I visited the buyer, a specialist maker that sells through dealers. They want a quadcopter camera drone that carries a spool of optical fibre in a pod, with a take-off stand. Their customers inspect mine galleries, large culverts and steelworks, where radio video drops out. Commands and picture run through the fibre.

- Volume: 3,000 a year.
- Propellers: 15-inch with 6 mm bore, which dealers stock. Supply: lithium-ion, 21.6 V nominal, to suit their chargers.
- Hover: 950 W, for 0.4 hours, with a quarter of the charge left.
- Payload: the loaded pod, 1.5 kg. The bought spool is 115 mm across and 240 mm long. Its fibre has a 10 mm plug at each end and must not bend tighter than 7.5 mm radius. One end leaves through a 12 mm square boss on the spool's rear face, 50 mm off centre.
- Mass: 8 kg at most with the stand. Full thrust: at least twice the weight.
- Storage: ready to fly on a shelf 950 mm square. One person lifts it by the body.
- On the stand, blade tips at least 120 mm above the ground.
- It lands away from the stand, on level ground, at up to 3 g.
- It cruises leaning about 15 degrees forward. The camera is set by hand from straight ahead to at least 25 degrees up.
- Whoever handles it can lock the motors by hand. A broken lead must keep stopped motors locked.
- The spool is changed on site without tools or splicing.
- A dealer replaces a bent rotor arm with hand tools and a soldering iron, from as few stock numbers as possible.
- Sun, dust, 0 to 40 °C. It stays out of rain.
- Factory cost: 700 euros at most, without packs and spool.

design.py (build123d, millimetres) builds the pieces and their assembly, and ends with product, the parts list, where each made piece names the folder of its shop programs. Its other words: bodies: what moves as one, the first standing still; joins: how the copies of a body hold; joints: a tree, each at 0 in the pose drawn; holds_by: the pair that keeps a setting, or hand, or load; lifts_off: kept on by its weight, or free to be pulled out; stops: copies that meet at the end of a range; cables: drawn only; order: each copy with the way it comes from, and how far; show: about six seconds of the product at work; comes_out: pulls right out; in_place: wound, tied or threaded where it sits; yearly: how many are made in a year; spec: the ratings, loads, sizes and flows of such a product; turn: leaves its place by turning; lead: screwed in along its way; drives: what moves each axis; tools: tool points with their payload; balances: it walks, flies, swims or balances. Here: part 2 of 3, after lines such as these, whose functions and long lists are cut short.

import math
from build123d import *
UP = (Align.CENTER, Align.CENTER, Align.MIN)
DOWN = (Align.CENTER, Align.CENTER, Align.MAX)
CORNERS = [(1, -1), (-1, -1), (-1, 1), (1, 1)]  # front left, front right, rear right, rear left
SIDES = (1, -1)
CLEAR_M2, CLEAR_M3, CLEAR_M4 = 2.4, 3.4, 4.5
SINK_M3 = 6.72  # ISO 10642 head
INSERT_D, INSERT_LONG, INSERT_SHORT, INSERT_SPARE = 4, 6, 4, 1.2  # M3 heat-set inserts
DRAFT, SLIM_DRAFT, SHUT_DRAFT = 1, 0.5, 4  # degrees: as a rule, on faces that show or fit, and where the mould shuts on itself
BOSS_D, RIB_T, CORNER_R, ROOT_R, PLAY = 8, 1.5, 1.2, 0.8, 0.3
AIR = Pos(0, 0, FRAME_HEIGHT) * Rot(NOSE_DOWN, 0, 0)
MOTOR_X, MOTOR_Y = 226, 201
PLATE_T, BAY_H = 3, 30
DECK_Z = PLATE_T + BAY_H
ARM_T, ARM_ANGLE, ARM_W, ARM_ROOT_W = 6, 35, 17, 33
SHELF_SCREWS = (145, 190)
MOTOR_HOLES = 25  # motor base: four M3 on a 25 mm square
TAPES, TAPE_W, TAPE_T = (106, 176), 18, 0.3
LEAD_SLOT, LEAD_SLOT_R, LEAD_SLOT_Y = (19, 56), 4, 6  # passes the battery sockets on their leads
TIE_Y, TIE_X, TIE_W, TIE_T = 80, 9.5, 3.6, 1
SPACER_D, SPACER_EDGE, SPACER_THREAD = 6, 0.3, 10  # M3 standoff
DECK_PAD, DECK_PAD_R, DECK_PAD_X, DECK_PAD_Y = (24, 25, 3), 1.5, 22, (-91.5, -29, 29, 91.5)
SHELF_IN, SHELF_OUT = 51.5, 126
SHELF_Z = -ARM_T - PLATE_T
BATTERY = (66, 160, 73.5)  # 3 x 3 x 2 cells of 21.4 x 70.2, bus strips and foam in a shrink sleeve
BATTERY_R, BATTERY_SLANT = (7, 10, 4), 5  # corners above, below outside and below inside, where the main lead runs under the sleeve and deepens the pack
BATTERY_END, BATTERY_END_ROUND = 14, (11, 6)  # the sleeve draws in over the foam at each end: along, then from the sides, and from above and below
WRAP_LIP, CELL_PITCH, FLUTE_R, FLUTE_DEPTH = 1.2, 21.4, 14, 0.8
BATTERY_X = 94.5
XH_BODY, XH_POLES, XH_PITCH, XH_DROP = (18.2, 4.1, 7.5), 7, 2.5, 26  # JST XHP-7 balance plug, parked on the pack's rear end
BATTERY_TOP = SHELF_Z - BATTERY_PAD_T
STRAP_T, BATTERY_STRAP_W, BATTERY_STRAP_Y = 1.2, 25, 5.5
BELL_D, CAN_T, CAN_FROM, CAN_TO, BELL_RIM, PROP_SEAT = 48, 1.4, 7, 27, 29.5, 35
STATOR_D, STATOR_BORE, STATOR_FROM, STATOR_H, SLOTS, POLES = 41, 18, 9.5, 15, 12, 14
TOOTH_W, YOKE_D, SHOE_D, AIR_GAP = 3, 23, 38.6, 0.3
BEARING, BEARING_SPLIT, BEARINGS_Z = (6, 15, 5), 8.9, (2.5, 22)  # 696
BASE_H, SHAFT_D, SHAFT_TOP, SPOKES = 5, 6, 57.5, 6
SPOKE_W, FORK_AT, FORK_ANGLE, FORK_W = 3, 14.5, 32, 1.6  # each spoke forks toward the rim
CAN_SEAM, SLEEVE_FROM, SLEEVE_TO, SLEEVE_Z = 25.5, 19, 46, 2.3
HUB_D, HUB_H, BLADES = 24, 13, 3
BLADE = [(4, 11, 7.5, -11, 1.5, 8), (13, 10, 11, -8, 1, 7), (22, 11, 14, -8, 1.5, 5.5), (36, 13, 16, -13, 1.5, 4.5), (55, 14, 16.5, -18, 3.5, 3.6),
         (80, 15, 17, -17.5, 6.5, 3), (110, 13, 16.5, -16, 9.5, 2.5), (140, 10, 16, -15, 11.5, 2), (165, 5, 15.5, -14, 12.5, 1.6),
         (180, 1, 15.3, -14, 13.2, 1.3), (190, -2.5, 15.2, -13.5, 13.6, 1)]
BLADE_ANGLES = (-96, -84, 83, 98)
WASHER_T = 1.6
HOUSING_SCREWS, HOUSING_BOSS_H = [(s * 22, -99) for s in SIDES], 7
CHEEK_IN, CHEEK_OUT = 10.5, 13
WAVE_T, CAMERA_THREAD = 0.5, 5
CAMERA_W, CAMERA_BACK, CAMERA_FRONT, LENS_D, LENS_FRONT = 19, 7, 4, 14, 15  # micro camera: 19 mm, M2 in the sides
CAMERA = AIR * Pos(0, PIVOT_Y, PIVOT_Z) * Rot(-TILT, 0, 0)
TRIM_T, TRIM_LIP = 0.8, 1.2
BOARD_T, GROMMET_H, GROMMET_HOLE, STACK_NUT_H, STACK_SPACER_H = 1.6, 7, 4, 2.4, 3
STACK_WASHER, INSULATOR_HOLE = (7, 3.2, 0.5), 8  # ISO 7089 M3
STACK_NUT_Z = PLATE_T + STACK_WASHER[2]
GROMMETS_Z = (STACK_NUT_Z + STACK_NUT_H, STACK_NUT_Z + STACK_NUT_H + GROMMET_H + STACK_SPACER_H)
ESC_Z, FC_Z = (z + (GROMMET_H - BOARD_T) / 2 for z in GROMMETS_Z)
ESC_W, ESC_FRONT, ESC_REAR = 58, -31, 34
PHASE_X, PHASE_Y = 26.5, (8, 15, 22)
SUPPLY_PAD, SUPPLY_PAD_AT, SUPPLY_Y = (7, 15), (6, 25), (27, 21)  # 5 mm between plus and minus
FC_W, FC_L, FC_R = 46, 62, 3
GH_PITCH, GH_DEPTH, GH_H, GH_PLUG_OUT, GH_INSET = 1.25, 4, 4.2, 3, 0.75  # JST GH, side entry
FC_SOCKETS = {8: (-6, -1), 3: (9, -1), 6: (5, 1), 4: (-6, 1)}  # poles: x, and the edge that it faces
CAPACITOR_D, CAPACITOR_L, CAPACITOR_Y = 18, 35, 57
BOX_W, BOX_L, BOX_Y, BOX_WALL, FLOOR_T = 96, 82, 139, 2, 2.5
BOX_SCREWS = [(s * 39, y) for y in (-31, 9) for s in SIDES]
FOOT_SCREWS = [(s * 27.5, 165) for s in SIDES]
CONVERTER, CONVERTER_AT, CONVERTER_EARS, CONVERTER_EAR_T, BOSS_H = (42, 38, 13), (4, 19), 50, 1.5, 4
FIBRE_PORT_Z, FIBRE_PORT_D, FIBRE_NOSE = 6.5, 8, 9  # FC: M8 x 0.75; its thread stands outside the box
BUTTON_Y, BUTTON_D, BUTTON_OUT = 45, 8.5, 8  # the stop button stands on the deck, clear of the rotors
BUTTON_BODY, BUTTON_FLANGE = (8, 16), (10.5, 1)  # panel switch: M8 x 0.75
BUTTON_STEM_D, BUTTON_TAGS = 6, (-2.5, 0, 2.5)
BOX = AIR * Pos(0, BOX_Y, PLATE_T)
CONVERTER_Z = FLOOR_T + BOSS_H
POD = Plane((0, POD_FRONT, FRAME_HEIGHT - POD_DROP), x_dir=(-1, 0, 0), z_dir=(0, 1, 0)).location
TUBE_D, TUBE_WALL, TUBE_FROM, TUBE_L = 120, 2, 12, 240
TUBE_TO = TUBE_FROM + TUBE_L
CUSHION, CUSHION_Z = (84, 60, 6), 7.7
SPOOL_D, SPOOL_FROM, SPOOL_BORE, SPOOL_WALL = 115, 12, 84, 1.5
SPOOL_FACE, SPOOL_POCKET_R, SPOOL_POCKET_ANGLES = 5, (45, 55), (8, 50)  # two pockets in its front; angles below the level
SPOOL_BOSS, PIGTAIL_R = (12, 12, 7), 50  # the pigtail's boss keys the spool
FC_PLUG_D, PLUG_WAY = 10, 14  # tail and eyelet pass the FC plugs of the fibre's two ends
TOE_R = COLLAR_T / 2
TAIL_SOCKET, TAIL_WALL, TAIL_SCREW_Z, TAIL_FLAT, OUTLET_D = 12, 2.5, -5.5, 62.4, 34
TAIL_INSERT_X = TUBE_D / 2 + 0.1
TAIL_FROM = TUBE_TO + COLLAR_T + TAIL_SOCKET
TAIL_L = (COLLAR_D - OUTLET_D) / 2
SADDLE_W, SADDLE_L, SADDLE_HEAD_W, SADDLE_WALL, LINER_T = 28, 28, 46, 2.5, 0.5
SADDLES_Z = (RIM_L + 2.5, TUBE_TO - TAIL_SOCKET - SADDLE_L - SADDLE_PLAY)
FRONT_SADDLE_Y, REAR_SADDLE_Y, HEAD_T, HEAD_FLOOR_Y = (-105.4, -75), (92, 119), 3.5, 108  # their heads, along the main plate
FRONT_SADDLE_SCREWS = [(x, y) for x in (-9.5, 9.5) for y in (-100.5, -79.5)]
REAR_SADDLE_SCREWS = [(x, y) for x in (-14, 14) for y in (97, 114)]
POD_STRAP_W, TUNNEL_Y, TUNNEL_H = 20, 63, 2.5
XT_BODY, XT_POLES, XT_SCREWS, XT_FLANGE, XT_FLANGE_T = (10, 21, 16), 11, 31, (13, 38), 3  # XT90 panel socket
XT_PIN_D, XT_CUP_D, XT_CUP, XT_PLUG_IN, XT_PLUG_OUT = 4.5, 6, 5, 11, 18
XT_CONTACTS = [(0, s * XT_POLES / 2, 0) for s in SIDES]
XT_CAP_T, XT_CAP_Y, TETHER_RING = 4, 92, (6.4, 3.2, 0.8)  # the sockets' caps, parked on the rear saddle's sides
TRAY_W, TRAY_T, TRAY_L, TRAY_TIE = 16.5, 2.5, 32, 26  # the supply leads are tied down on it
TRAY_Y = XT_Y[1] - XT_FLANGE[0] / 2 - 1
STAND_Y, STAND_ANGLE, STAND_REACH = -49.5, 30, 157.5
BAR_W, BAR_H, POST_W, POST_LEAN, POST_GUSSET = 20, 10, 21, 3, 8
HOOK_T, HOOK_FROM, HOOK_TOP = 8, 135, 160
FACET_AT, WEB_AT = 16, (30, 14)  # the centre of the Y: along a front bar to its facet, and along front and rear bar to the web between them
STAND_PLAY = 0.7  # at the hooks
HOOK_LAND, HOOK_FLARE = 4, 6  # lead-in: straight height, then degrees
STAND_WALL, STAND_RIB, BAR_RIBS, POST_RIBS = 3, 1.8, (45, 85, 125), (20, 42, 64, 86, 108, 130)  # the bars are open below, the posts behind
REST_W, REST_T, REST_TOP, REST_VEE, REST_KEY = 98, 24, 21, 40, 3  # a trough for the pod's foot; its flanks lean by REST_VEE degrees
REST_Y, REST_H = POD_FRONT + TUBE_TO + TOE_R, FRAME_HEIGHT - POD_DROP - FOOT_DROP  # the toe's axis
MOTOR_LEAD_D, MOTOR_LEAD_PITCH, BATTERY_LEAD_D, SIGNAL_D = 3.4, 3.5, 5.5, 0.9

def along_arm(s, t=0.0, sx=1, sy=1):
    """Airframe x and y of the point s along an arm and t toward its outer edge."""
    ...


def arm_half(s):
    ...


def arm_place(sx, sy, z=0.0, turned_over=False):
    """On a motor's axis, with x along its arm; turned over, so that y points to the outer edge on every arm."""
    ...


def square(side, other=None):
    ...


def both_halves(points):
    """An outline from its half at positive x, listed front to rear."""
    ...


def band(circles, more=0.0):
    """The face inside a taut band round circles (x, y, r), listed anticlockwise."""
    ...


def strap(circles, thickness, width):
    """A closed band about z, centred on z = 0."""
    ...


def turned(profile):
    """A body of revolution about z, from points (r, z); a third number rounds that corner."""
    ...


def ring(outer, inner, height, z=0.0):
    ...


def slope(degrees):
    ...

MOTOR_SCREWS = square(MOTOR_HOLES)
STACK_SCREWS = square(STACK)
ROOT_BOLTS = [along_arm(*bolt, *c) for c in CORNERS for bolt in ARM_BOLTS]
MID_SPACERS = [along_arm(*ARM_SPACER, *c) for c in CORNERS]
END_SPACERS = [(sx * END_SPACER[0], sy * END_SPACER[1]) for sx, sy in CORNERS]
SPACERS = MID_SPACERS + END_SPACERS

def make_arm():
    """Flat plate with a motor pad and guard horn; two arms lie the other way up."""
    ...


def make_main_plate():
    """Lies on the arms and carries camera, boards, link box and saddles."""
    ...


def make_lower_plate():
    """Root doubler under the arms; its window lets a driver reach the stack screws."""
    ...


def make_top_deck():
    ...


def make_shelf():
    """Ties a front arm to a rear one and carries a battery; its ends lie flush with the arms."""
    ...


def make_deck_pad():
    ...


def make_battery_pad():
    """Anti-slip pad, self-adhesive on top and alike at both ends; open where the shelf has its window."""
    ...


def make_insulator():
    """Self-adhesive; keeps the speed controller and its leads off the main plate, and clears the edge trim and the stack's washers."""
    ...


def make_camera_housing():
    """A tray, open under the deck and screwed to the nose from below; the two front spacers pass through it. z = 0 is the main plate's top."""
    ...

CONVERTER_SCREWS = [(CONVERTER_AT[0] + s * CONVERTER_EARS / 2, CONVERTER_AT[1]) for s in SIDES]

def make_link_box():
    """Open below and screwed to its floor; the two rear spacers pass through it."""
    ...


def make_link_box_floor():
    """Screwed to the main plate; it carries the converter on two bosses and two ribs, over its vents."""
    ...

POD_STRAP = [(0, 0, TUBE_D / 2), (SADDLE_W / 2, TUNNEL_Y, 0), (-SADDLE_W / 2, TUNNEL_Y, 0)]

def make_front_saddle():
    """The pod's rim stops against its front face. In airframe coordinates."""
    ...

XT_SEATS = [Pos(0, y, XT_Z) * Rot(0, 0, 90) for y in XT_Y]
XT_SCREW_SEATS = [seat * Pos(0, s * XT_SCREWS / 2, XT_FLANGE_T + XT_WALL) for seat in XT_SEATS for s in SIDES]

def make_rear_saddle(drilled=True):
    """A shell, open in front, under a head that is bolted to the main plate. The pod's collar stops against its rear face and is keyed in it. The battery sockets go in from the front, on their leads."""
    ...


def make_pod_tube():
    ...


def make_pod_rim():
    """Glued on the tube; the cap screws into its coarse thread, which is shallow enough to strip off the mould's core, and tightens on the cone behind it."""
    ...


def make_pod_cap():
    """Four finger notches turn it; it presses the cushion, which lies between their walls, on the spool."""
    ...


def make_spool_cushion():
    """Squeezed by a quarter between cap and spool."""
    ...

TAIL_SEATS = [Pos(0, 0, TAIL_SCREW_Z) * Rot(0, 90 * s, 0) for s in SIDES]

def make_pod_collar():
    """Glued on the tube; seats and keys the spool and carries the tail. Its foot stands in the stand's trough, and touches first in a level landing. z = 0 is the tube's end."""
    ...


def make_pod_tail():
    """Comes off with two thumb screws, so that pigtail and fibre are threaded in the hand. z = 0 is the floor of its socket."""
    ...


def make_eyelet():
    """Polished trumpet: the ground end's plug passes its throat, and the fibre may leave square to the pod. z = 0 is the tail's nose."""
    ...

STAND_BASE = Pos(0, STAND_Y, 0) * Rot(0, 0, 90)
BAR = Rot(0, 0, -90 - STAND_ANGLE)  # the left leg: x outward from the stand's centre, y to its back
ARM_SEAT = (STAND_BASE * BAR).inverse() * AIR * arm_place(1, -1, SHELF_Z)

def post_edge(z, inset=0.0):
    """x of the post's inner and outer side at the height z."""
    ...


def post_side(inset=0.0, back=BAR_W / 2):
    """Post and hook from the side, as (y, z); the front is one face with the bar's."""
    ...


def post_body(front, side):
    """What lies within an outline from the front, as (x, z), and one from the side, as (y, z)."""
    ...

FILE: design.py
def post_blank():
    """Post, gusset and hook, before the seat is cut."""
    toe, knee, ledge = post_edge(0)[0] - POST_GUSSET, BAR_H + POST_GUSSET, HOOK_FROM + HOOK_T
    inner = [(post_edge(ledge)[0] + (HOOK_TOP - ledge) * slope(DRAFT), HOOK_TOP), *[(post_edge(z)[0], z) for z in (ledge, knee)]]
    return post_body([(toe - 1, 0), *[(post_edge(z)[1], z) for z in (0, HOOK_TOP)], *inner, (toe - 1, BAR_H - 1)], post_side())


def arm_room(lower=0.0, ahead=0.0):
    """What the aircraft's arm needs of the post: a seat at its slant, open behind so that the nose swings up freely, and a lead-in on the hook. It may be taken lower and further ahead."""
    hook, flare = ARM_W / 2 + STAND_PLAY + ahead, (30 - HOOK_LAND) * slope(HOOK_FLARE)
    with BuildPart() as room:
        with BuildSketch(Plane(ARM_SEAT * Pos(0, 0, -lower) * Plane.YZ.offset(TAPES[0] - 10).location)):
            Polygon((-30, 0), (hook, 0), (hook, HOOK_LAND), (hook + flare, 30), (-30, 30), align=None)
        extrude(amount=60)
    return room.part


def post_pockets():
    """They open the post toward the tail, between ribs, and leave its front and its outer wall."""
    wall, inner, back = STAND_WALL, post_edge(HOOK_TOP)[0] - CORNER_R, BAR_W / 2 + CORNER_R
    ahead, aft = ((BAR * Pos(x, y, 0)).position.X for x, y in ((STAND_REACH, -BAR_W / 2), (inner - 1, back)))
    root, tip = STAND_RIB / 2 + 0.1, STAND_RIB / 2 + 0.1 - (aft - ahead) * slope(SLIM_DRAFT)
    with BuildPart() as ribs:
        with BuildSketch(Plane.XZ):
            with Locations(*[(0, z) for z in POST_RIBS[1:]]):
                Polygon((ahead, -root), (aft, -tip), (aft, tip), (ahead, root), align=None)
            Polygon((ahead, 0), (aft, 0), (aft, POST_RIBS[0] + tip), (ahead, POST_RIBS[0] + root), align=None)
        extrude(amount=STAND_REACH)
    with BuildPart() as pockets:
        add(post_body([(inner, BAR_H), *[(post_edge(z, wall)[1], z) for z in (BAR_H, HOOK_TOP)], (inner, HOOK_TOP)], post_side(wall, back)))
        add(BAR.inverse() * ribs.part, mode=Mode.SUBTRACT)
        add(arm_room(wall, BAR_W), mode=Mode.SUBTRACT)
        fillet([e for e in pockets.edges() if e.center().X > inner + 0.1 and e.center().Y < BAR_W / 2 - 1 and e.center().Z < POST_RIBS[-1]], ROOT_R)
    return pockets.part


def post_foot():
    """The hollow under post and gusset."""
    wall, near, roof = STAND_WALL, BAR_RIBS[-1] + STAND_RIB / 2, POST_RIBS[0] + STAND_RIB / 2 - STAND_WALL
    toe, half, lean = post_edge(0)[0] - POST_GUSSET + wall / 2, BAR_W / 2 - wall, roof * slope(DRAFT)
    with BuildPart() as foot:
        add(post_body([(near, 0), *[(post_edge(z, wall)[1], z) for z in (0, roof)], (toe + roof + wall - BAR_H, roof), (toe, BAR_H - wall), (near + lean, BAR_H - wall)],
                      [(-half, 0), (half, 0), (half - lean, roof), (lean - half, roof)]))
        fillet([e for e in foot.edges() if e.center().Z > 0.1], CORNER_R)
    return foot.part


def hook_slots():
    """They core the hook from above, behind its front wall."""
    inner, outer = post_edge(HOOK_TOP, STAND_WALL)
    width, front = (outer - inner - STAND_WALL) / 2, post_side(STAND_WALL)[3][0]
    with BuildPart() as slots:
        with BuildSketch(Plane.XY.offset(HOOK_TOP)):
            with Locations((inner + width / 2, front), (outer - width / 2, front)):
                RectangleRounded(width, HOOK_T, CORNER_R, align=(Align.CENTER, Align.MIN))
        extrude(amount=HOOK_FROM - HOOK_TOP, taper=DRAFT)
        add(arm_room(0, BAR_W), mode=Mode.INTERSECT)
    return slots.part


def trough(lower=0.0):
    """The V that the foot's toe lies in, along y."""
    apex = REST_H - (TOE_R + lower) / math.sin(math.radians(REST_VEE))
    with BuildPart() as vee:
        with BuildSketch(Plane.XZ) as section:
            with Locations((REST_Y - STAND_Y, apex)):
                Polygon((0, 0), (REST_T * slope(REST_VEE), REST_T), (-REST_T * slope(REST_VEE), REST_T), align=None)
            fillet(section.vertices().sort_by(Axis.Y)[0], lower + 0.8)
        extrude(amount=REST_W, both=True)
    return vee.part


def stand_plan(inset=0.0):
    """The Y from above."""
    def on_bar(r, t):
        p = (BAR * Pos(r, t, 0)).position
        return p.X, p.Y

    half, end, rear = BAR_W / 2, STAND_REACH - 1, REST_Y - STAND_Y - REST_T / 2 + STAND_WALL
    side = [on_bar(FACET_AT, -half), on_bar(end, -half), on_bar(end, half), on_bar(WEB_AT[0], half), (WEB_AT[1], -half), (rear, -half)]
    outline = Wire.make_polygon([*side, *[(x, -y) for x, y in reversed(side)]])
    return Face(outline.offset_2d(-inset, Kind.INTERSECTION) if inset else outline)


def make_stand():
    """One moulding: a Y of bars, two posts with hooks, and a rest. The aircraft rocks level on its foot in the rest's trough, where a key centres it. x runs aft."""
    rear, wall = REST_Y - STAND_Y, STAND_WALL
    with BuildPart() as post:
        add(post_blank())
        for room in (arm_room(), post_pockets(), hook_slots()):
            add(room, mode=Mode.SUBTRACT)
    with BuildPart() as hollow:
        with BuildSketch() as channels:
            add(stand_plan(wall))
            with Locations(*[Rot(0, 0, turn) * Pos(r, 0) for turn in (0, 90 + STAND_ANGLE, -90 - STAND_ANGLE) for r in BAR_RIBS]):
                Rectangle(STAND_RIB - 0.2, BAR_W, mode=Mode.SUBTRACT)
            with Locations(*[Rot(0, 0, s * (90 + STAND_ANGLE)) * Pos(BAR_RIBS[-1], 0) for s in SIDES]):
                Rectangle(2 * POST_W, BAR_W, align=(Align.MIN, Align.CENTER), mode=Mode.SUBTRACT)
            fillet(channels.vertices(), CORNER_R + 0.3)
        extrude(amount=BAR_H - wall, taper=DRAFT)
        fillet(hollow.edges().group_by(Axis.Z)[-1], CORNER_R)
    with BuildPart() as rest_hollow:
        with BuildSketch():
            with Locations((rear, 0)):
                Rectangle(REST_T - 2 * wall, REST_W - 2 * wall)
        extrude(amount=REST_TOP - wall, taper=SHUT_DRAFT)
        add(trough(wall), mode=Mode.SUBTRACT)
        fillet(rest_hollow.edges().filter_by(Axis.Y).sort_by(Axis.Z)[-2:], ROOT_R)
    with BuildPart() as stand:
        with BuildSketch():
            with Locations((rear, 0)):
                RectangleRounded(REST_T, REST_W, wall + CORNER_R)
        extrude(amount=REST_TOP, taper=SHUT_DRAFT)
        add(trough(), mode=Mode.SUBTRACT)
        with BuildSketch(Plane.YZ.offset(rear)):  # the key, with a lead-in
            Polygon(*both_halves([(REST_KEY / 2 + 0.2, BAR_H + 1), (REST_KEY / 2, REST_TOP - 1), (REST_KEY / 2 - 0.8, REST_TOP)]), align=None)
        extrude(amount=REST_T / 2 - wall, both=True)
        with BuildSketch():
            add(stand_plan())
        extrude(amount=BAR_H, taper=SLIM_DRAFT)
        add([BAR * post.part, (BAR * post.part).mirror(Plane.XZ)])
        for room in (hollow.part, rest_hollow.part, BAR * post_foot(), (BAR * post_foot()).mirror(Plane.XZ)):
            add(room, mode=Mode.SUBTRACT)
    return stand.part


# ---------------------------------------------------------------- flight controller

def make_flight_controller():
    """The bare board."""
    with BuildPart() as board:
        with BuildSketch():
            RectangleRounded(FC_W, FC_L, FC_R)
        extrude(amount=BOARD_T)
        with Locations(*STACK_SCREWS):
            Hole(GROMMET_HOLE / 2)
    return board.part


# ---------------------------------------------------------------- bought: motor and propeller

def make_motor_base():
    low, high = BEARINGS_Z
    with BuildPart() as base:
        with BuildSketch():
            Circle(15)
            for angle in (45, -45):
                SlotCenterToCenter(MOTOR_HOLES * math.sqrt(2), 7.5, rotation=angle)
            with Locations((14, 0)):
                Rectangle(10, 12)  # lead outlet
        extrude(amount=BASE_H)
        Cylinder(STATOR_BORE / 2 + 1, STATOR_FROM, align=UP)
        Cylinder(STATOR_BORE / 2, high + BEARING[2], align=UP)
        seat, land = BEARING[1] / 2, BEARING[1] / 2 - 1
        add(turned([(0, 0), (seat, 0), (seat, low + BEARING[2]), (land, low + BEARING[2]), (land, high), (seat, high), (seat, PROP_SEAT), (0, PROP_SEAT)]), mode=Mode.SUBTRACT)
        with Locations(*MOTOR_SCREWS):
            Hole(3 / 2)
    return base.part


def make_motor_stator():
    with BuildPart() as stator:
        with BuildSketch(Plane.XY.offset(STATOR_FROM)):
            Circle(STATOR_D / 2)
            Circle(SHOE_D / 2, mode=Mode.SUBTRACT)
            with PolarLocations(STATOR_D / 2, SLOTS, start_angle=180 / SLOTS):
                Rectangle(4, 2, mode=Mode.SUBTRACT)
            with PolarLocations(STATOR_D / 4 + 4, SLOTS):
                Rectangle(STATOR_D / 2 - 9, TOOTH_W)
            Circle(YOKE_D / 2)
            Circle(STATOR_BORE / 2, mode=Mode.SUBTRACT)
        extrude(amount=STATOR_H)
    return stator.part


def make_motor_winding():
    """Twelve coils and the ring of their connections."""
    inner, outer, middle = YOKE_D / 2 + 0.3, SHOE_D / 2 - 0.7, STATOR_FROM + STATOR_H / 2
    with BuildPart() as coil:
        for r, build in ((inner, 1.4), (outer, 2.4)):
            with BuildSketch(Plane.YZ.offset(r)):
                with Locations((0, middle)):
                    RectangleRounded(TOOTH_W + 2 * build, STATOR_H + 2 * build, build)
        loft()
        with Locations((outer, 0, middle)):
            Box(outer, TOOTH_W, STATOR_H, mode=Mode.SUBTRACT)
    with BuildPart() as winding:
        add(ring(33, 29, 1.5, STATOR_FROM - 2.7))
        with PolarLocations(0, SLOTS):
            add(coil.part)
    return winding.part


def make_motor_bearing_outer():
    return ring(BEARING[1], BEARING_SPLIT + 0.1, BEARING[2])


def make_motor_bearing_inner():
    return ring(BEARING_SPLIT, BEARING[0], BEARING[2])


def make_motor_bell():
    """Steel can under an aluminium top with forked spokes."""
    outer, top = BELL_D / 2, BEARINGS_Z[1] + BEARING[2]
    with BuildPart() as bell:
        add(turned([(SHAFT_D / 2, top), (4.2, top), (4.2, top + 1), (8, top + 2.5), (outer - 3, CAN_TO + 0.5), (outer - CAN_T, CAN_TO), (outer - CAN_T, CAN_FROM), (outer - 0.5, CAN_FROM),
                    (outer, CAN_FROM + 0.5), (outer, CAN_SEAM - 0.3), (outer - 0.3, CAN_SEAM), (outer, CAN_SEAM + 0.3), (outer, BELL_RIM - 1),
                    (outer - 1, BELL_RIM), (9.5, PROP_SEAT - 2.5), (8.5, PROP_SEAT), (SHAFT_D / 2, PROP_SEAT)]))
        with BuildSketch(Plane.XY.offset(CAN_TO)) as windows:
            Circle(outer - 2)
            Circle(10.5, mode=Mode.SUBTRACT)
            with PolarLocations(FORK_AT, SPOKES):
                with Locations((1, 0)):
                    Rectangle(FORK_AT, SPOKE_W, align=(Align.MAX, Align.CENTER), mode=Mode.SUBTRACT)
                for s in SIDES:
                    Rectangle(outer / 2, FORK_W, rotation=s * FORK_ANGLE, align=(Align.MIN, Align.CENTER), mode=Mode.SUBTRACT)
            fillet([v for v in windows.vertices() if abs(math.hypot(v.X, v.Y) - FORK_AT) > 3], 0.8)
        extrude(amount=PROP_SEAT - CAN_TO, mode=Mode.SUBTRACT)
    return bell.part


def make_motor_magnets():
    """Fourteen magnets on their spacing ring."""
    outer, inner = BELL_D - 2 * CAN_T, STATOR_D + 2 * AIR_GAP
    with BuildPart() as magnets:
        add(ring(outer, inner, STATOR_H + 1, STATOR_FROM - 1))
        with Locations((0, 0, STATOR_FROM)):
            with PolarLocations(inner / 2, POLES):
                Box(6, 1.6, STATOR_H, align=UP, mode=Mode.SUBTRACT)
    return magnets.part


def make_motor_shaft():
    """With the washer and screw that take the thrust; M6 above the propeller."""
    low, r = BEARINGS_Z[0], SHAFT_D / 2
    return turned([(0, low - 3), (2.7, low - 3), (2.7, low - 1), (4.2, low - 1), (4.2, low), (r, low), (r, SHAFT_TOP - 0.6), (r - 0.6, SHAFT_TOP), (0, SHAFT_TOP)])


def make_motor_sleeve():
    """Heat-shrunk over the three leads where they leave the motor, in the arm's coordinates."""
    def section(s, z, r):
        return Plane.YZ.offset(s) * band([(-MOTOR_LEAD_PITCH, z, r), (MOTOR_LEAD_PITCH, z, r)])

    with BuildPart() as sleeve:
        loft([section(SLEEVE_FROM, SLEEVE_Z + 1, SLEEVE_Z + 1), section(SLEEVE_TO, SLEEVE_Z, SLEEVE_Z)], ruled=True)
        loft([section(s, SLEEVE_Z, MOTOR_LEAD_D / 2 + 0.1) for s in (SLEEVE_FROM, SLEEVE_TO)], ruled=True, mode=Mode.SUBTRACT)
    return sleeve.part


def blade_section(r, lead, lead_z, trail, trail_z, thick):
    nose, tail = Vector(r, lead, lead_z), Vector(r, trail, trail_z)
    chord = tail - nose
    up = Vector(0, chord.Z, -chord.Y).normalized() * thick
    rows = [(1, 0.06), (0.6, 0.66), (0.3, 0.82), (0.1, 0.58), (0, 0), (0.1, -0.25), (0.3, -0.18), (0.6, -0.08), (1, -0.06)]
    points = [nose + chord * u + up * w for u, w in rows]
    return Face(Wire([Edge.make_spline(points, parameters=[0, 2, 3.6, 4.8, 5.8, 6.8, 8, 9.6, 11.6]), Edge.make_line(points[-1], points[0])]))


def make_propeller_ccw():
    blade = Solid.make_loft([blade_section(*row).outer_wire() for row in BLADE])
    with BuildPart() as propeller:
        Cylinder(HUB_D / 2, HUB_H, align=UP)
        with PolarLocations(0, BLADES):
            add(blade)
        Hole(SHAFT_D / 2 + 0.03)  # 6 mm propeller seat
    return propeller.part


def make_propeller_cw():
    with BuildPart() as propeller:
        add(make_propeller_ccw())
        mirror(about=Plane.XZ, mode=Mode.REPLACE)
    return propeller.part


# ---------------------------------------------------------------- bought: electrics, and what the pod holds

FROM_MOUTH = (Align.CENTER, Align.MIN, Align.CENTER)
GH_NOSE_L, GH_NOSE_H, GH_CATCH, GH_BARB = GH_DEPTH - 1, GH_H - 1.4, 1.6, 0.35


def gh_width(poles):
    return (poles - 1) * GH_PITCH + 2.5


def gh_pocket(poles):
    """The room of a JST GH plug's nose and latch; its mouth is at y = 0 and faces -y."""
    with BuildPart() as pocket:
        Box(gh_width(poles), GH_NOSE_L, GH_NOSE_H, align=FROM_MOUTH)
        with Locations((0, GH_CATCH, GH_H / 2)):
            Box(2.4, GH_NOSE_L - GH_CATCH, 2, align=FROM_MOUTH)
    return pocket.part


def make_gh_socket(poles):
    with BuildPart() as socket:
        Box(gh_width(poles) + 2, GH_DEPTH, GH_H, align=FROM_MOUTH)
        add(gh_pocket(poles), mode=Mode.SUBTRACT)
    return socket.part


def make_gh_plug(poles):
    top, root = GH_NOSE_H / 2, 0.6 - GH_PLUG_OUT
    with BuildPart() as plug:
        with Locations((0, -GH_PLUG_OUT, 0)):
            Box(gh_width(poles), GH_PLUG_OUT + GH_NOSE_L, GH_NOSE_H, align=FROM_MOUTH)
        with Locations((0, root, top)):
            Box(2.6, GH_PLUG_OUT + GH_NOSE_L, 2, align=FROM_MOUTH, mode=Mode.SUBTRACT)
        with BuildSketch(Plane.YZ):  # latch
            Polygon((root, top - 0.4), (GH_NOSE_L - 0.2, top - 0.4), (GH_NOSE_L - 0.2, top), (GH_CATCH + 0.05, top + GH_BARB), (GH_CATCH + 0.05, top), (root, top), align=None)
        extrude(amount=1, both=True)
    return plug.part


ESC_SOCKET = Pos(FC_SOCKETS[8][0], ESC_FRONT, BOARD_T + GH_H / 2)


def make_speed_controller():
    """Four bridges of six transistors, shunt, solder pads and signal socket."""
    with BuildPart() as esc:
        with BuildSketch():
            with Locations((0, (ESC_FRONT + ESC_REAR) / 2)):
                RectangleRounded(ESC_W, ESC_REAR - ESC_FRONT, 3)
        extrude(amount=BOARD_T)
        with Locations(*STACK_SCREWS):
            Hole(GROMMET_HOLE / 2)
        with Locations(*[(0, sy * 6, BOARD_T) for sy in SIDES]):
            with GridLocations(7, 5.8, 6, 2):
                Box(6, 5, 1, align=UP)
        with Locations(*[(sx * 6, sy * 10, 0) for sx, sy in CORNERS]):
            Box(5, 5, 1, align=DOWN)  # controllers and gate drivers
        with Locations((0, 14.5, BOARD_T)):
            Box(6.4, 3.2, 0.8, align=UP)  # shunt
        with Locations(*[(sx * PHASE_X, sy * y, BOARD_T) for sx, sy in CORNERS for y in PHASE_Y]):
            Box(4.4, 5, 0.4, align=UP)
        with Locations(*[(s * SUPPLY_PAD_AT[0], SUPPLY_PAD_AT[1], BOARD_T / 2) for s in SIDES]):
            Box(*SUPPLY_PAD, BOARD_T + 0.8)
        with Locations(ESC_SOCKET):
            add(make_gh_socket(8))
    return esc.part


def make_heat_spreader():
    with BuildPart() as spreader:
        Box(42, 23, 1.2, align=UP)
        with GridLocations(4, 0, 11, 1):
            Box(1.5, 23, 3.5, align=UP)
    return spreader.part


def make_grommet():
    low = (GROMMET_H - BOARD_T) / 2
    return turned([(1.5, 0), (2.8, 0), (2.8, low), (GROMMET_HOLE / 2, low), (GROMMET_HOLE / 2, low + BOARD_T), (2.8, low + BOARD_T), (2.8, GROMMET_H), (1.5, GROMMET_H)])


def make_edge_trim():
    """Lines the slot that the supply leads pass."""
    with BuildPart() as trim:
        for grow, z, height, mode in ((TRIM_LIP, -TRIM_T, TRIM_T, Mode.ADD), (0, 0, PLATE_T, Mode.ADD), (TRIM_LIP, PLATE_T, TRIM_T, Mode.ADD), (-TRIM_T, -TRIM_T, PLATE_T + 2 * TRIM_T, Mode.SUBTRACT)):
            with BuildSketch(Plane.XY.offset(z)):
                RectangleRounded(*[v + 2 * grow for v in LEAD_SLOT], LEAD_SLOT_R + grow)
            extrude(amount=height, mode=mode)
    return trim.part


def make_stack_spacer():
    return ring(6, 3.2, STACK_SPACER_H)


def make_capacitor():
    r = CAPACITOR_D / 2
    return turned([(0, 0), (r - 0.6, 0), (r, 0.6), (r, 2.5), (r - 0.6, 3.5), (r, 4.5), (r, CAPACITOR_L - 0.6), (r - 0.6, CAPACITOR_L), (0, CAPACITOR_L)])


def make_cable_tie():
    foot = TIE_X - 1.5
    with BuildPart() as tie:
        add(strap([(0, PLATE_T + CAPACITOR_D / 2, CAPACITOR_D / 2), (-foot, 0, 0), (foot, 0, 0)], TIE_T, TIE_W))
        with Locations((0, -2.2, 0)):
            Box(5, 3.5, 5.5)
    return tie.part


def make_lead_tie():
    """Round the four supply leads and their tray; y = 0 is the tray's top."""
    r, x = BATTERY_LEAD_D / 2, XT_POLES / 2
    with BuildPart() as tie:
        add(strap([(-TRAY_W / 2, -TRAY_T, 0), (TRAY_W / 2, -TRAY_T, 0), (x, 3 * r, r), (-x, 3 * r, r)], TIE_T, TIE_W))
        with Locations((0, -TRAY_T - 2.2, 0)):
            Box(5, 3.5, 5.5)
    return tie.part


CAMERA_SOCKET = Pos(0, CAMERA_BACK, 0) * Rot(0, 0, 180)


def make_camera():
    """Origin on its pivot; it looks along -y."""
    with BuildPart() as camera:
        with BuildSketch(Plane.XZ.offset(-CAMERA_BACK)):
            RectangleRounded(CAMERA_W, CAMERA_W, 1)
        extrude(amount=CAMERA_BACK + CAMERA_FRONT)
        with Locations(Rot(90, 0, 0)):
            r = LENS_D / 2
            add(turned([(0, CAMERA_FRONT), (r + 0.8, CAMERA_FRONT), (r + 0.8, CAMERA_FRONT + 3), (6, CAMERA_FRONT + 3), (6, LENS_FRONT - 5), (r, LENS_FRONT - 4), (r, LENS_FRONT - 0.4),
                        (r - 0.4, LENS_FRONT), (5.2, LENS_FRONT), (3.5, LENS_FRONT - 1.2), (3.5, LENS_FRONT - 2.5), (0, LENS_FRONT - 2.5)]))
            with Locations(*[(x, y, CAMERA_FRONT) for x, y in square(14.5)]):
                Cylinder(1.4, 0.8, align=UP)
        with Locations(*[(s * CAMERA_W / 2, 0, 0) for s in SIDES]):
            Cylinder(1, 2 * CAMERA_THREAD, rotation=(0, 90, 0), mode=Mode.SUBTRACT)
        with Locations(CAMERA_SOCKET):
            add(gh_pocket(3), mode=Mode.SUBTRACT)
    return camera.part


def make_camera_lens():
    with BuildPart() as lens:
        with BuildSketch(Plane.XZ):
            with BuildLine():
                Polyline((3.5, LENS_FRONT - 1.5), (3.5, LENS_FRONT - 2.5), (0, LENS_FRONT - 2.5), (0, LENS_FRONT - 0.5))
                TangentArc((0, LENS_FRONT - 0.5), (3.5, LENS_FRONT - 1.5), tangent=(1, 0))
            make_face()
        revolve(axis=Axis.Z)
    return lens.part


CONVERTER_SOCKET = Pos(0, -CONVERTER[1] / 2, CONVERTER[2] - 4)
FIBRE_PORT = Pos(0, CONVERTER[1] / 2, FIBRE_PORT_Z) * Rot(-90, 0, 0)


def make_converter():
    """Optical air unit with two ears, a GH socket in front and an FC receptacle behind."""
    with BuildPart() as converter:
        with BuildSketch():
            RectangleRounded(*CONVERTER[:2], 2)
        extrude(amount=CONVERTER[2])
        with BuildSketch():
            RectangleRounded(CONVERTER_EARS + 8, CONVERTER[1] - 10, 2)
        extrude(amount=CONVERTER_EAR_T)
        with Locations(*[(s * CONVERTER_EARS / 2, 0) for s in SIDES]):
            Hole(CLEAR_M3 / 2)
        with Locations(FIBRE_PORT):
            add(ring(FIBRE_PORT_D, 2.5, FIBRE_NOSE))
        with Locations(CONVERTER_SOCKET):
            add(gh_pocket(6), mode=Mode.SUBTRACT)
    return converter.part


def make_fibre_plug():
    """FC plug with its coupling nut and boot; z = 0 is the receptacle's mouth."""
    return turned([(0, 0), (4, 0), (4, -5), (FC_PLUG_D / 2, -5), (FC_PLUG_D / 2, 9), (3, 9), (3, 13), (1.8, 22), (0, 22)])


def make_button_body():
    """Latching changeover switch; z = 0 is the top of its flange."""
    r, length, rim, thick = BUTTON_BODY[0] / 2, BUTTON_BODY[1], BUTTON_FLANGE[0] / 2, BUTTON_FLANGE[1]
    with BuildPart() as body:
        add(turned([(0, -length), (r - 0.5, -length), (r, 0.5 - length), (r, -thick), (rim, -thick), (rim, 0), (BUTTON_STEM_D / 2, 0), (BUTTON_STEM_D / 2, -4), (0, -4)]))
        with Locations(*[(x, 0, -length) for x in BUTTON_TAGS]):
            Box(0.6, 2, 3, align=DOWN)
    return body.part


def make_button_cap():
    r, stem = BUTTON_D / 2, BUTTON_STEM_D / 2
    return turned([(0, -4), (stem, -4), (stem, 1.5), (r, 1.5), (r, BUTTON_OUT - 0.6), (r - 0.6, BUTTON_OUT), (0, BUTTON_OUT)])


def make_button_nut():
    with BuildPart() as nut:
        with BuildSketch():
            RegularPolygon(5, 6, major_radius=False)
        extrude(amount=-2)
        Hole(BUTTON_BODY[0] / 2)
    return nut.part


def battery_section(sides=0.0, ends=0.0):
    """The circles that the pack's sleeve is drawn round, x outward and y up from its top; drawn in by sides, and above and below by ends, which rounds the corners more."""
    half, low, (top, outside, inside) = BATTERY[0] / 2 - sides, ends - BATTERY[2], (r + ends / 2 for r in BATTERY_R)
    return [(inside - half, low + inside, inside), (half - outside, low + BATTERY_SLANT + outside, outside), (half - top, -ends - top, top), (top - half, -ends - top, top)]


def make_battery():
    """Cells in a shrink sleeve that sinks in between their rows, and draws in over each padded end to a lip round the end's insulator; alike at both ends."""
    half, straight = BATTERY[1] / 2, BATTERY[1] / 2 - BATTERY_END
    turns = [math.radians(a) for a in (0, 20, 40, 60, 80)]
    rows = [(straight + BATTERY_END * math.sin(t) / math.sin(turns[-1]), (1 - math.cos(t)) / (1 - math.cos(turns[-1]))) for t in turns]
    with BuildPart() as battery:
        with BuildSketch(Plane.XZ):
            add(band(battery_section()))
        extrude(amount=straight)
        loft([Plane.XZ.offset(y) * band(battery_section(*[f * v for v in BATTERY_END_ROUND])) for y, f in rows])
        loft([Plane.XZ.offset(half - depth) * band(battery_section(*BATTERY_END_ROUND), -WRAP_LIP - depth) for depth in (0, WRAP_LIP)], ruled=True, mode=Mode.SUBTRACT)
        with BuildSketch(Plane.XZ):
            with Locations((0, (BATTERY_SLANT - BATTERY[2]) / 2)):
                with GridLocations(BATTERY[0] + 2 * (FLUTE_R - FLUTE_DEPTH), CELL_PITCH, 2, 2):
                    Circle(FLUTE_R)
        extrude(amount=half, mode=Mode.SUBTRACT)
        mirror(about=Plane.XZ)
    return battery.part


def make_balance_plug():
    """JST XHP-7, nose up; y = 0 is the pack's end, where a hook-and-loop dot parks it, and its leads leave downward."""
    with BuildPart() as plug:
        Box(*XH_BODY, align=(Align.CENTER, Align.MIN, Align.MAX))
        with BuildSketch(Plane.YZ):
            Polygon((XH_BODY[1], -0.4), (XH_BODY[1], -3), (XH_BODY[1] + 0.6, -2.5), align=None)
        extrude(amount=3.5, both=True)
    return plug.part


def xt_nose():
    """The keyed nose of an XT90 plug, from the flange's face down."""
    with BuildPart() as nose:
        with BuildSketch(Plane.XY.offset(XT_FLANGE_T)) as key:
            Rectangle(XT_BODY[0] - 2, XT_BODY[1] - 2)
            chamfer(key.vertices().group_by(Axis.Y)[0], 2)
        extrude(amount=-XT_PLUG_IN)
    return nose.part


def make_battery_socket():
    with BuildPart() as socket:
        Box(*XT_BODY, align=DOWN)
        with BuildSketch():
            RectangleRounded(*XT_FLANGE, 3)
        extrude(amount=XT_FLANGE_T)
        add(xt_nose(), mode=Mode.SUBTRACT)
        with Locations(*XT_CONTACTS):
            Hole(XT_PIN_D / 2)
        with Locations(*[(0, s * XT_SCREWS / 2) for s in SIDES]):  # moulded-in M3 nuts
            Cylinder(3.4, XT_FLANGE_T, align=DOWN)
            Hole(3 / 2)
    return socket.part


def make_battery_plug():
    with BuildPart() as plug:
        add(xt_nose())
        with BuildSketch(Plane.XY.offset(XT_FLANGE_T)):
            RectangleRounded(*XT_BODY[:2], 2)
        extrude(amount=XT_PLUG_OUT)
        with Locations(*XT_CONTACTS):
            Hole(XT_CUP_D / 2)
    return plug.part

def make_socket_pin():
    """With its solder cup; the split tip springs against the sleeve."""
    back, r, floor = -XT_BODY[2], XT_PIN_D / 2, XT_FLANGE_T - XT_PLUG_IN
    return turned([(0, back - XT_CUP), (XT_CUP_D / 2, back - XT_CUP), (XT_CUP_D / 2, back), (r, back), (r, floor), (r + 0.015, floor), (r + 0.015, 0), (r - 0.8, 1), (0, 1)])


def make_socket_cap():
    """Goes into a socket as the plug does, and covers both pins."""
    with BuildPart() as cap:
        add(xt_nose())
        with BuildSketch(Plane.XY.offset(XT_FLANGE_T)):
            RectangleRounded(*XT_BODY[:2], 2)
        extrude(amount=XT_CAP_T)
        with Locations(*[(x, y, XT_FLANGE_T - XT_PLUG_IN) for x, y, _ in XT_CONTACTS]):
            Cylinder(XT_PIN_D / 2, XT_PLUG_IN - 1, align=UP, mode=Mode.SUBTRACT)
    return cap.part


def make_tether_ring():
    """The eyelet of a cap's tether, under one of the socket's screws."""
    return ring(*TETHER_RING)


def make_plug_sleeve():
    mouth, end = XT_FLANGE_T - XT_PLUG_IN, XT_FLANGE_T + XT_PLUG_OUT
    return turned([(XT_PIN_D / 2, mouth), (XT_CUP_D / 2, mouth), (XT_CUP_D / 2, end), (0, end), (0, 2), (XT_PIN_D / 2, 2)])


def make_spool_case():
    """Its pigtail leaves through the boss, and lies in the bore while the spool slides in."""
    outer, length = SPOOL_D / 2, TUBE_TO - SPOOL_FROM
    with BuildPart() as case:
        add(turned([(0, 0), (outer, 0), (outer, length), (SPOOL_BORE / 2, length), (SPOOL_BORE / 2, length - SPOOL_WALL), (outer - SPOOL_WALL, length - SPOOL_WALL),
                    (outer - SPOOL_WALL, SPOOL_FACE), (0, SPOOL_FACE)]))
        with BuildSketch():
            Polygon((0, 0), *[Vector(SPOOL_D, 0).rotate(Axis.Z, -angle) for angle in reversed(SPOOL_POCKET_ANGLES)], align=None)
            Circle(SPOOL_POCKET_R[1], mode=Mode.INTERSECT)
            Circle(SPOOL_POCKET_R[0], mode=Mode.SUBTRACT)
            mirror(about=Plane.YZ)
        extrude(amount=SPOOL_FACE - SPOOL_WALL, mode=Mode.SUBTRACT)
        with Locations((0, PIGTAIL_R, length)):
            Box(*SPOOL_BOSS, align=UP)
        chamfer(case.edges().group_by(Axis.Z)[-1], 1.5)
    return case.part


def make_spool_winding():
    """The fibre pays out from the inside."""
    return ring(SPOOL_D - 2 * SPOOL_WALL, SPOOL_BORE + 4, TUBE_TO - SPOOL_FROM - SPOOL_FACE - SPOOL_WALL, SPOOL_FACE)


# ---------------------------------------------------------------- bought: straps, tape and fasteners

def make_battery_strap():
    inside, outside, top, _ = [(BATTERY_X + x, BATTERY_TOP + z, r) for x, z, r in battery_section()]
    return strap([inside, outside, top, (SHELF_OUT, -ARM_T, 0), (SHELF_IN, -ARM_T, 0), (SHELF_IN, SHELF_Z, 0)], STRAP_T, BATTERY_STRAP_W)


def make_pod_strap():
    return strap(POD_STRAP, STRAP_T, POD_STRAP_W)


def make_saddle_liner():
    with BuildPart() as liner:
        add(ring(TUBE_D + 2 * LINER_T, TUBE_D, SADDLE_L))
        Box(SADDLE_W - 2, TUBE_D, SADDLE_L, align=(Align.CENTER, Align.MIN, Align.MIN), mode=Mode.INTERSECT)
    return liner.part


def make_tape(station, bottom):
    """A wrap round an arm and its three leads, in the arm's coordinates."""
    def section(s, more):
        half, r = arm_half(s), MOTOR_LEAD_D / 2
        circles = [(-half, bottom, 0), (half, bottom, 0), (half, 0, 0), (MOTOR_LEAD_PITCH, r + 0.1, r + 0.1), (-MOTOR_LEAD_PITCH, r + 0.1, r + 0.1), (-half, 0, 0)]
        return Plane.YZ.offset(s) * band(circles, more)

    ends = (station - TAPE_W / 2, station + TAPE_W / 2)
    with BuildPart() as tape:
        loft([section(s, TAPE_T) for s in ends], ruled=True)
        loft([section(s, 0) for s in ends], ruled=True, mode=Mode.SUBTRACT)
    return tape.part


def make_screw(kind, d, length):
    """ISO 4762 cap, ISO 7380 button or ISO 10642 countersunk screw."""
    r = d / 2
    shank = [(0, -length), (r - 0.12 * d, -length), (r, 0.12 * d - length)]
    cap = {2: 1.9, 3: 2.75, 4: 3.5}[d]
    head, key = {"ISO4762": ([(r, 0), (cap, 0), (cap, 0.9 * d), (cap - 0.1 * d, d), (0, d)], {2: 1.5, 3: 2.5, 4: 3}[d]),
                 "ISO7380": ([(r, 0), (2.85, 0), (2.85, 0.25), (2.6, 0.66), (2, 1.25), (1.3, 1.65), (0, 1.65)], 2),
                 "ISO10642": ([(r, r - SINK_M3 / 2), (SINK_M3 / 2, 0), (0, 0)], 2)}[kind]
    with BuildPart() as screw:
        add(turned(shank + head))
        with BuildSketch(Plane.XY.offset(head[-1][1])):
            RegularPolygon(key / 2, 6, major_radius=False)
        extrude(amount=-0.45 * d, mode=Mode.SUBTRACT)
    return screw.part


def make_stack_screw():
    """ISO 4017 M3 x 30, threaded to the head."""
    with BuildPart() as screw:
        with BuildSketch():
            RegularPolygon(5.5 / 2, 6, major_radius=False)
        extrude(amount=2)
        add(turned([(0, -30), (1.15, -30), (1.5, -29.65), (1.5, 0), (0, 0)]))
    return screw.part


def make_thumb_screw():
    """DIN 653 M3 x 8, knurled."""
    return turned([(0, -8), (1.15, -8), (1.5, -7.65), (1.5, 0), (5.7, 0), (6, 0.3), (6, 2.2), (5.7, 2.5), (0, 2.5)])


def make_deck_spacer():
    """Round standoff, M3 at both ends."""
    with BuildPart() as spacer:
        Cylinder(SPACER_D / 2, BAY_H, align=UP)
        chamfer(spacer.edges().filter_by(GeomType.CIRCLE), SPACER_EDGE)
        with Locations(Pos(0, 0, 0), Pos(0, 0, BAY_H) * Rot(180, 0, 0)):
            Cylinder(3 / 2, SPACER_THREAD, align=UP, mode=Mode.SUBTRACT)
    return spacer.part


def make_nut(d, locking=True):
    """ISO 10511 nylon-insert nut, or the plain ISO 4032."""
    flats, height, whole = {3: (5.5, 2.4, 4), 4: (7, 3.2, 5), 6: (10, 5.2, 7)}[d]
    r, corner, edge = flats / 2, flats / math.sqrt(3), 0.1 * d
    with BuildPart() as nut:
        with BuildSketch():
            RegularPolygon(r, 6, major_radius=False)
        extrude(amount=height)
        add(turned([(0, 0), (r - 0.01, 0), (corner + 0.05, edge), (corner + 0.05, height - edge), (r - 0.01, height), (0, height)]), mode=Mode.INTERSECT)
        if locking:
            add(turned([(0, height), (0.94 * r, height), (0.94 * r, whole - 0.6), (0.8 * r, whole), (0, whole)]))
        Hole(d / 2)
    return nut.part


def make_washer():
    return ring(12, 6.4, WASHER_T)


def make_stack_washer():
    return ring(*STACK_WASHER)


def make_wave_spring():
    """Fitted, with its screw 3/8 of a turn past touch: it presses on the housing's cheek with 18 N, and its friction keeps the tilt."""
    return ring(5.5, 2.2, WAVE_T)


def make_insert(length):
    return ring(INSERT_D, 3, length, -length)


# ---------------------------------------------------------------- places

OVER = Rot(180, 0, 0)
PADS = [AIR * arm_place(*c) for c in CORNERS]
ROTORS = [AIR * Pos(sx * MOTOR_X, sy * MOTOR_Y, 0) * Rot(0, 0, angle) for (sx, sy), angle in zip(CORNERS, BLADE_ANGLES)]
FC = AIR * Pos(0, 0, FC_Z)
ESC = AIR * Pos(0, 0, ESC_Z)
FC_PORTS = {poles: FC * Pos(x, edge * (FC_L / 2 - GH_INSET), BOARD_T + GH_H / 2) * Rot(0, 0, 90 + 90 * edge) for poles, (x, edge) in FC_SOCKETS.items()}
CONVERTER_PLACE = BOX * Pos(*CONVERTER_AT, CONVERTER_Z)
FIBRE_PLUG = CONVERTER_PLACE * FIBRE_PORT * Pos(0, 0, FIBRE_NOSE)
BUTTON = AIR * Pos(0, BUTTON_Y, DECK_Z + PLATE_T + BUTTON_FLANGE[1])
SOCKET_CAPS = [POD * Pos(-s * (SADDLE_HEAD_W / 2 - (SADDLE_L / 2 + 4) * slope(SLIM_DRAFT)), XT_CAP_Y, SADDLES_Z[1] + SADDLE_L / 2)
               * Rot(0, -s * (90 - SLIM_DRAFT), 0) * OVER * Pos(0, 0, -XT_FLANGE_T - XT_CAP_T) for s in SIDES]  # flat on the saddle's drafted sides
TAIL = POD * Pos(0, 0, TAIL_FROM)
BATTERY_REAR = BATTERY[1] / 2 - WRAP_LIP
BALANCE_PLUGS = [AIR * Pos(s * BATTERY_X, BATTERY_REAR, BATTERY_TOP - XH_DROP) for s in SIDES]
CAPACITOR = AIR * Pos(0, CAPACITOR_Y, PLATE_T + CAPACITOR_D / 2) * Rot(-90, 0, 0)

if __name__ == "__main__":
    arm, shelf, spacer, deck_pad, battery_pad = make_arm(), make_shelf(), make_deck_spacer(), make_deck_pad(), make_battery_pad()
    base, stator, winding, bell, magnets, shaft = make_motor_base(), make_motor_stator(), make_motor_winding(), make_motor_bell(), make_motor_magnets(), make_motor_shaft()
    outer_ring, inner_ring, propeller_cw, propeller_ccw = make_motor_bearing_outer(), make_motor_bearing_inner(), make_propeller_cw(), make_propeller_ccw()
    battery, battery_strap, pod_strap, liner = make_battery(), make_battery_strap(), make_pod_strap(), make_saddle_liner()
    outer_tape, inner_tape = make_tape(TAPES[0], -ARM_T), make_tape(TAPES[1], SHELF_Z)
    grommet, stack_spacer, xt_socket, xt_plug = make_grommet(), make_stack_spacer(), make_battery_socket(), make_battery_plug()
    plug = {poles: make_gh_plug(poles) for poles in FC_SOCKETS}
    m4x20, m3x30, m3x20, m2x8 = make_screw("ISO4762", 4, 20), make_stack_screw(), make_screw("ISO4762", 3, 20), make_screw("ISO4762", 2, 8)
    m3x10, m3x8, m3x6 = make_screw("ISO7380", 3, 10), make_screw("ISO7380", 3, 8), make_screw("ISO7380", 3, 6)
    sunk_m3x8, sunk_m3x12 = make_screw("ISO10642", 3, 8), make_screw("ISO10642", 3, 12)
    lock_m3, lock_m4, lock_m6, nut_m3, washer = make_nut(3), make_nut(4), make_nut(6), make_nut(3, False), make_washer()
    long_insert, short_insert, wave_spring = make_insert(INSERT_LONG), make_insert(INSERT_SHORT), make_wave_spring()
    xt_pin, xt_sleeve, stack_washer = make_socket_pin(), make_plug_sleeve(), make_stack_washer()
    balance_plug, sleeve, thumb_screw = make_balance_plug(), make_motor_sleeve(), make_thumb_screw()
    socket_cap, tether_ring = make_socket_cap(), make_tether_ring()
    across = [AIR * Rot(0, 0, 90 - 90 * s) for s in SIDES]

    assembly = Compound(children=[
        STAND_BASE * make_stand(),  # Stand-1

        *[AIR * arm_place(*c, -ARM_T / 2, True) * arm for c in CORNERS],  # Arm
        AIR * make_main_plate(),  # Main plate-1
        AIR * Pos(0, 0, SHELF_Z) * make_lower_plate(),  # Lower plate-1
        *[AIR * Pos(x, y, PLATE_T) * m4x20 for x, y in ROOT_BOLTS],  # Arm bolt
        *[AIR * Pos(x, y, SHELF_Z) * OVER * lock_m4 for x, y in ROOT_BOLTS],  # Arm nut
        *[side * Pos(0, 0, SHELF_Z) * shelf for side in across],  # Shelf
        *[AIR * Pos(*along_arm(s, 0, *c), SHELF_Z) * OVER * m3x8 for c in CORNERS for s in SHELF_SCREWS],  # Shelf screw
        *[AIR * Pos(x, y, PLATE_T) * spacer for x, y in SPACERS],  # Deck spacer
        *[AIR * Pos(x, y, SHELF_Z) * OVER * m3x20 for x, y in MID_SPACERS],  # Root screw
        *[AIR * Pos(x, y, 0) * OVER * m3x8 for x, y in END_SPACERS],  # Spacer screw
        AIR * Pos(0, 0, DECK_Z) * make_top_deck(),  # Top deck-1
        *[AIR * Pos(x, y, DECK_Z + PLATE_T) * sunk_m3x8 for x, y in SPACERS],  # Deck screw
        *[AIR * Pos(s * DECK_PAD_X, y, DECK_Z + PLATE_T) * deck_pad for y in DECK_PAD_Y for s in SIDES],  # Deck pad

        *[pad * base for pad in PADS],  # Motor base
        *[pad * stator for pad in PADS],  # Motor stator
        *[pad * winding for pad in PADS],  # Motor winding
        *[pad * sleeve for pad in PADS],  # Motor sleeve
        *[pad * Pos(0, 0, z) * outer_ring for pad in PADS for z in BEARINGS_Z],  # Motor bearing outer
        *[rotor * Pos(0, 0, z) * inner_ring for rotor in ROTORS for z in BEARINGS_Z],  # Motor bearing inner
        *[rotor * bell for rotor in ROTORS],  # Motor bell
        *[rotor * magnets for rotor in ROTORS],  # Motor magnets
        *[rotor * shaft for rotor in ROTORS],  # Motor shaft
        *[pad * Pos(x, y, -ARM_T) * OVER * m3x10 for pad in PADS for x, y in MOTOR_SCREWS],  # Motor screw
        *[rotor * Pos(0, 0, PROP_SEAT) * propeller_cw for rotor in ROTORS[0::2]],  # Propeller CW
        *[rotor * Pos(0, 0, PROP_SEAT) * propeller_ccw for rotor in ROTORS[1::2]],  # Propeller CCW
        *[rotor * Pos(0, 0, PROP_SEAT + HUB_H) * washer for rotor in ROTORS],  # Propeller washer
        *[rotor * Pos(0, 0, PROP_SEAT + HUB_H + WASHER_T) * lock_m6 for rotor in ROTORS],  # Propeller nut
        *[pad * outer_tape for pad in PADS],  # Outer tape
        *[pad * inner_tape for pad in PADS],  # Inner tape

        *[AIR * Pos(x, y, 0) * OVER * m3x30 for x, y in STACK_SCREWS],  # Stack screw
        AIR * Pos(0, 0, PLATE_T) * make_insulator(),  # Insulator-1
        AIR * Pos(0, LEAD_SLOT_Y, 0) * make_edge_trim(),  # Edge trim-1
        *[AIR * Pos(x, y, PLATE_T) * stack_washer for x, y in STACK_SCREWS],  # Stack washer
        *[AIR * Pos(x, y, STACK_NUT_Z) * nut_m3 for x, y in STACK_SCREWS],  # Stack nut
        *[AIR * Pos(x, y, z) * grommet for z in GROMMETS_Z for x, y in STACK_SCREWS],  # Grommet
        *[AIR * Pos(x, y, GROMMETS_Z[0] + GROMMET_H) * stack_spacer for x, y in STACK_SCREWS],  # Stack spacer
        *[AIR * Pos(x, y, GROMMETS_Z[1] + GROMMET_H) * lock_m3 for x, y in STACK_SCREWS],  # Stack lock nut
        ESC * make_speed_controller(),  # Speed controller-1
        ESC * Pos(0, 0, BOARD_T + 1) * make_heat_spreader(),  # Heat spreader-1
        CAPACITOR * make_capacitor(),  # Capacitor-1
        AIR * Pos(0, TIE_Y, 0) * Rot(90, 0, 0) * make_cable_tie(),  # Cable tie-1
        FC * make_flight_controller(),  # Flight controller-1
        FC_PORTS[8] * make_gh_socket(8),  # Drive socket-1
        FC_PORTS[3] * make_gh_socket(3),  # Camera socket-1
        FC_PORTS[6] * make_gh_socket(6),  # Link socket-1
        FC_PORTS[4] * make_gh_socket(4),  # Stop socket-1
        *[port * plug[8] for port in (FC_PORTS[8], ESC * ESC_SOCKET)],  # Drive plug
        *[port * plug[3] for port in (FC_PORTS[3], CAMERA * CAMERA_SOCKET)],  # Camera plug
        *[port * plug[6] for port in (FC_PORTS[6], CONVERTER_PLACE * CONVERTER_SOCKET)],  # Link plug
        FC_PORTS[4] * plug[4],  # Stop plug-1

        AIR * Pos(0, 0, PLATE_T) * make_camera_housing(),  # Camera housing-1
        *[AIR * Pos(x, y, PLATE_T) * OVER * long_insert for x, y in HOUSING_SCREWS],  # Housing insert
        *[AIR * Pos(x, y, 0) * OVER * m3x8 for x, y in HOUSING_SCREWS],  # Housing screw
        CAMERA * make_camera(),  # Camera-1
        CAMERA * Rot(90, 0, 0) * make_camera_lens(),  # Camera lens-1
        *[CAMERA * Rot(0, 90 * s, 0) * Pos(0, 0, CHEEK_OUT) * wave_spring for s in SIDES],  # Camera spring
        *[CAMERA * Rot(0, 90 * s, 0) * Pos(0, 0, CHEEK_OUT + WAVE_T) * m2x8 for s in SIDES],  # Camera screw

        BOX * make_link_box(),  # Link box-1
        BOX * make_link_box_floor(),  # Link box floor-1
        *[AIR * Pos(x, y, PLATE_T) * OVER * long_insert for x, y in FOOT_SCREWS],  # Foot insert
        *[AIR * Pos(x, y, 0) * OVER * m3x8 for x, y in FOOT_SCREWS],  # Foot screw
        *[BOX * Pos(x, y, FLOOR_T) * OVER * long_insert for x, y in BOX_SCREWS],  # Box insert
        *[BOX * Pos(x, y, 0) * OVER * m3x8 for x, y in BOX_SCREWS],  # Box screw
        CONVERTER_PLACE * make_converter(),  # Optical converter-1
        *[BOX * Pos(x, y, CONVERTER_Z) * short_insert for x, y in CONVERTER_SCREWS],  # Converter insert
        *[BOX * Pos(x, y, CONVERTER_Z + CONVERTER_EAR_T) * m3x6 for x, y in CONVERTER_SCREWS],  # Converter screw
        FIBRE_PLUG * make_fibre_plug(),  # Fibre plug-1
        BUTTON * make_button_body(),  # Stop button body-1
        BUTTON * make_button_cap(),  # Stop button cap-1
        BUTTON * Pos(0, 0, -BUTTON_FLANGE[1] - PLATE_T) * make_button_nut(),  # Stop button nut-1

        AIR * make_front_saddle(),  # Front saddle-1
        POD * make_rear_saddle(),  # Rear saddle-1
        *[AIR * Pos(x, y, 0) * long_insert for x, y in FRONT_SADDLE_SCREWS],  # Saddle insert
        *[AIR * Pos(x, y, PLATE_T) * sunk_m3x8 for x, y in FRONT_SADDLE_SCREWS],  # Saddle screw
        *[AIR * Pos(x, y, PLATE_T) * sunk_m3x12 for x, y in REAR_SADDLE_SCREWS],  # Saddle bolt
        *[AIR * Pos(x, y, -HEAD_T) * OVER * lock_m3 for x, y in REAR_SADDLE_SCREWS],  # Saddle nut
        *[POD * Pos(0, 0, z) * liner for z in SADDLES_Z],  # Saddle liner
        *[POD * Pos(0, 0, z + SADDLE_L / 2) * pod_strap for z in SADDLES_Z],  # Pod strap
        POD * Pos(0, 0, TUBE_FROM) * make_pod_tube(),  # Pod tube-1
        POD * make_pod_rim(),  # Pod rim-1
        POD * make_pod_cap(),  # Pod cap-1
        POD * Pos(0, 0, CUSHION_Z) * make_spool_cushion(),  # Spool cushion-1
        POD * Pos(0, 0, SPOOL_FROM) * make_spool_case(),  # Spool case-1
        POD * Pos(0, 0, SPOOL_FROM) * make_spool_winding(),  # Spool winding-1
        POD * Pos(0, 0, TUBE_TO) * make_pod_collar(),  # Pod collar-1
        *[TAIL * seat * Pos(0, 0, TAIL_INSERT_X) * long_insert for seat in TAIL_SEATS],  # Tail insert
        TAIL * make_pod_tail(),  # Pod tail-1
        *[TAIL * seat * Pos(0, 0, TAIL_FLAT) * thumb_screw for seat in TAIL_SEATS],  # Tail screw
        TAIL * Pos(0, 0, TAIL_L) * make_eyelet(),  # Eyelet-1

        *[side * Pos(0, 0, BATTERY_TOP) * battery_pad for side in across],  # Battery pad
        *[side * Pos(BATTERY_X, 0, BATTERY_TOP) * battery for side in across],  # Battery
        *[place * balance_plug for place in BALANCE_PLUGS],  # Balance plug
        *[AIR * Pos(0, BATTERY_STRAP_Y, 0) * Rot(0, 0, 90 - 90 * s) * Rot(90, 0, 0) * battery_strap for s in SIDES],  # Battery strap
        *[POD * seat * xt_socket for seat in XT_SEATS],  # Battery socket
        *[POD * seat * xt_plug for seat in XT_SEATS],  # Battery plug
        *[POD * seat * Pos(*p) * xt_pin for seat in XT_SEATS for p in XT_CONTACTS],  # Socket pin
        *[POD * seat * Pos(*p) * xt_sleeve for seat in XT_SEATS for p in XT_CONTACTS],  # Plug sleeve
        *[POD * seat * Pos(0, 0, TETHER_RING[2] if k % 3 == 0 else 0) * m3x8 for k, seat in enumerate(XT_SCREW_SEATS)],  # Socket screw
        *[POD * seat * tether_ring for seat in XT_SCREW_SEATS[::3]],  # Tether ring
        *[place * socket_cap for place in SOCKET_CAPS],  # Socket cap
        POD * Pos(0, TRAY_Y, SADDLES_Z[1] - TRAY_TIE) * make_lead_tie(),  # Lead tie-1
    ])


# ---------------------------------------------------------------- product

def point(frame, *p):
    return [round(v, 3) for v in (frame * Pos(*p)).position]


def way(frame, *v):
    return [round(c, 5) for c in ((frame * Pos(*v)).position - frame.position).normalized()]


def via(frame, p, v, body="aircraft"):
    return [body, point(frame, *p), way(frame, *v)]


def each(piece, count, first=1):
    return [f"{piece}-{k}" for k in range(first, first + count)]
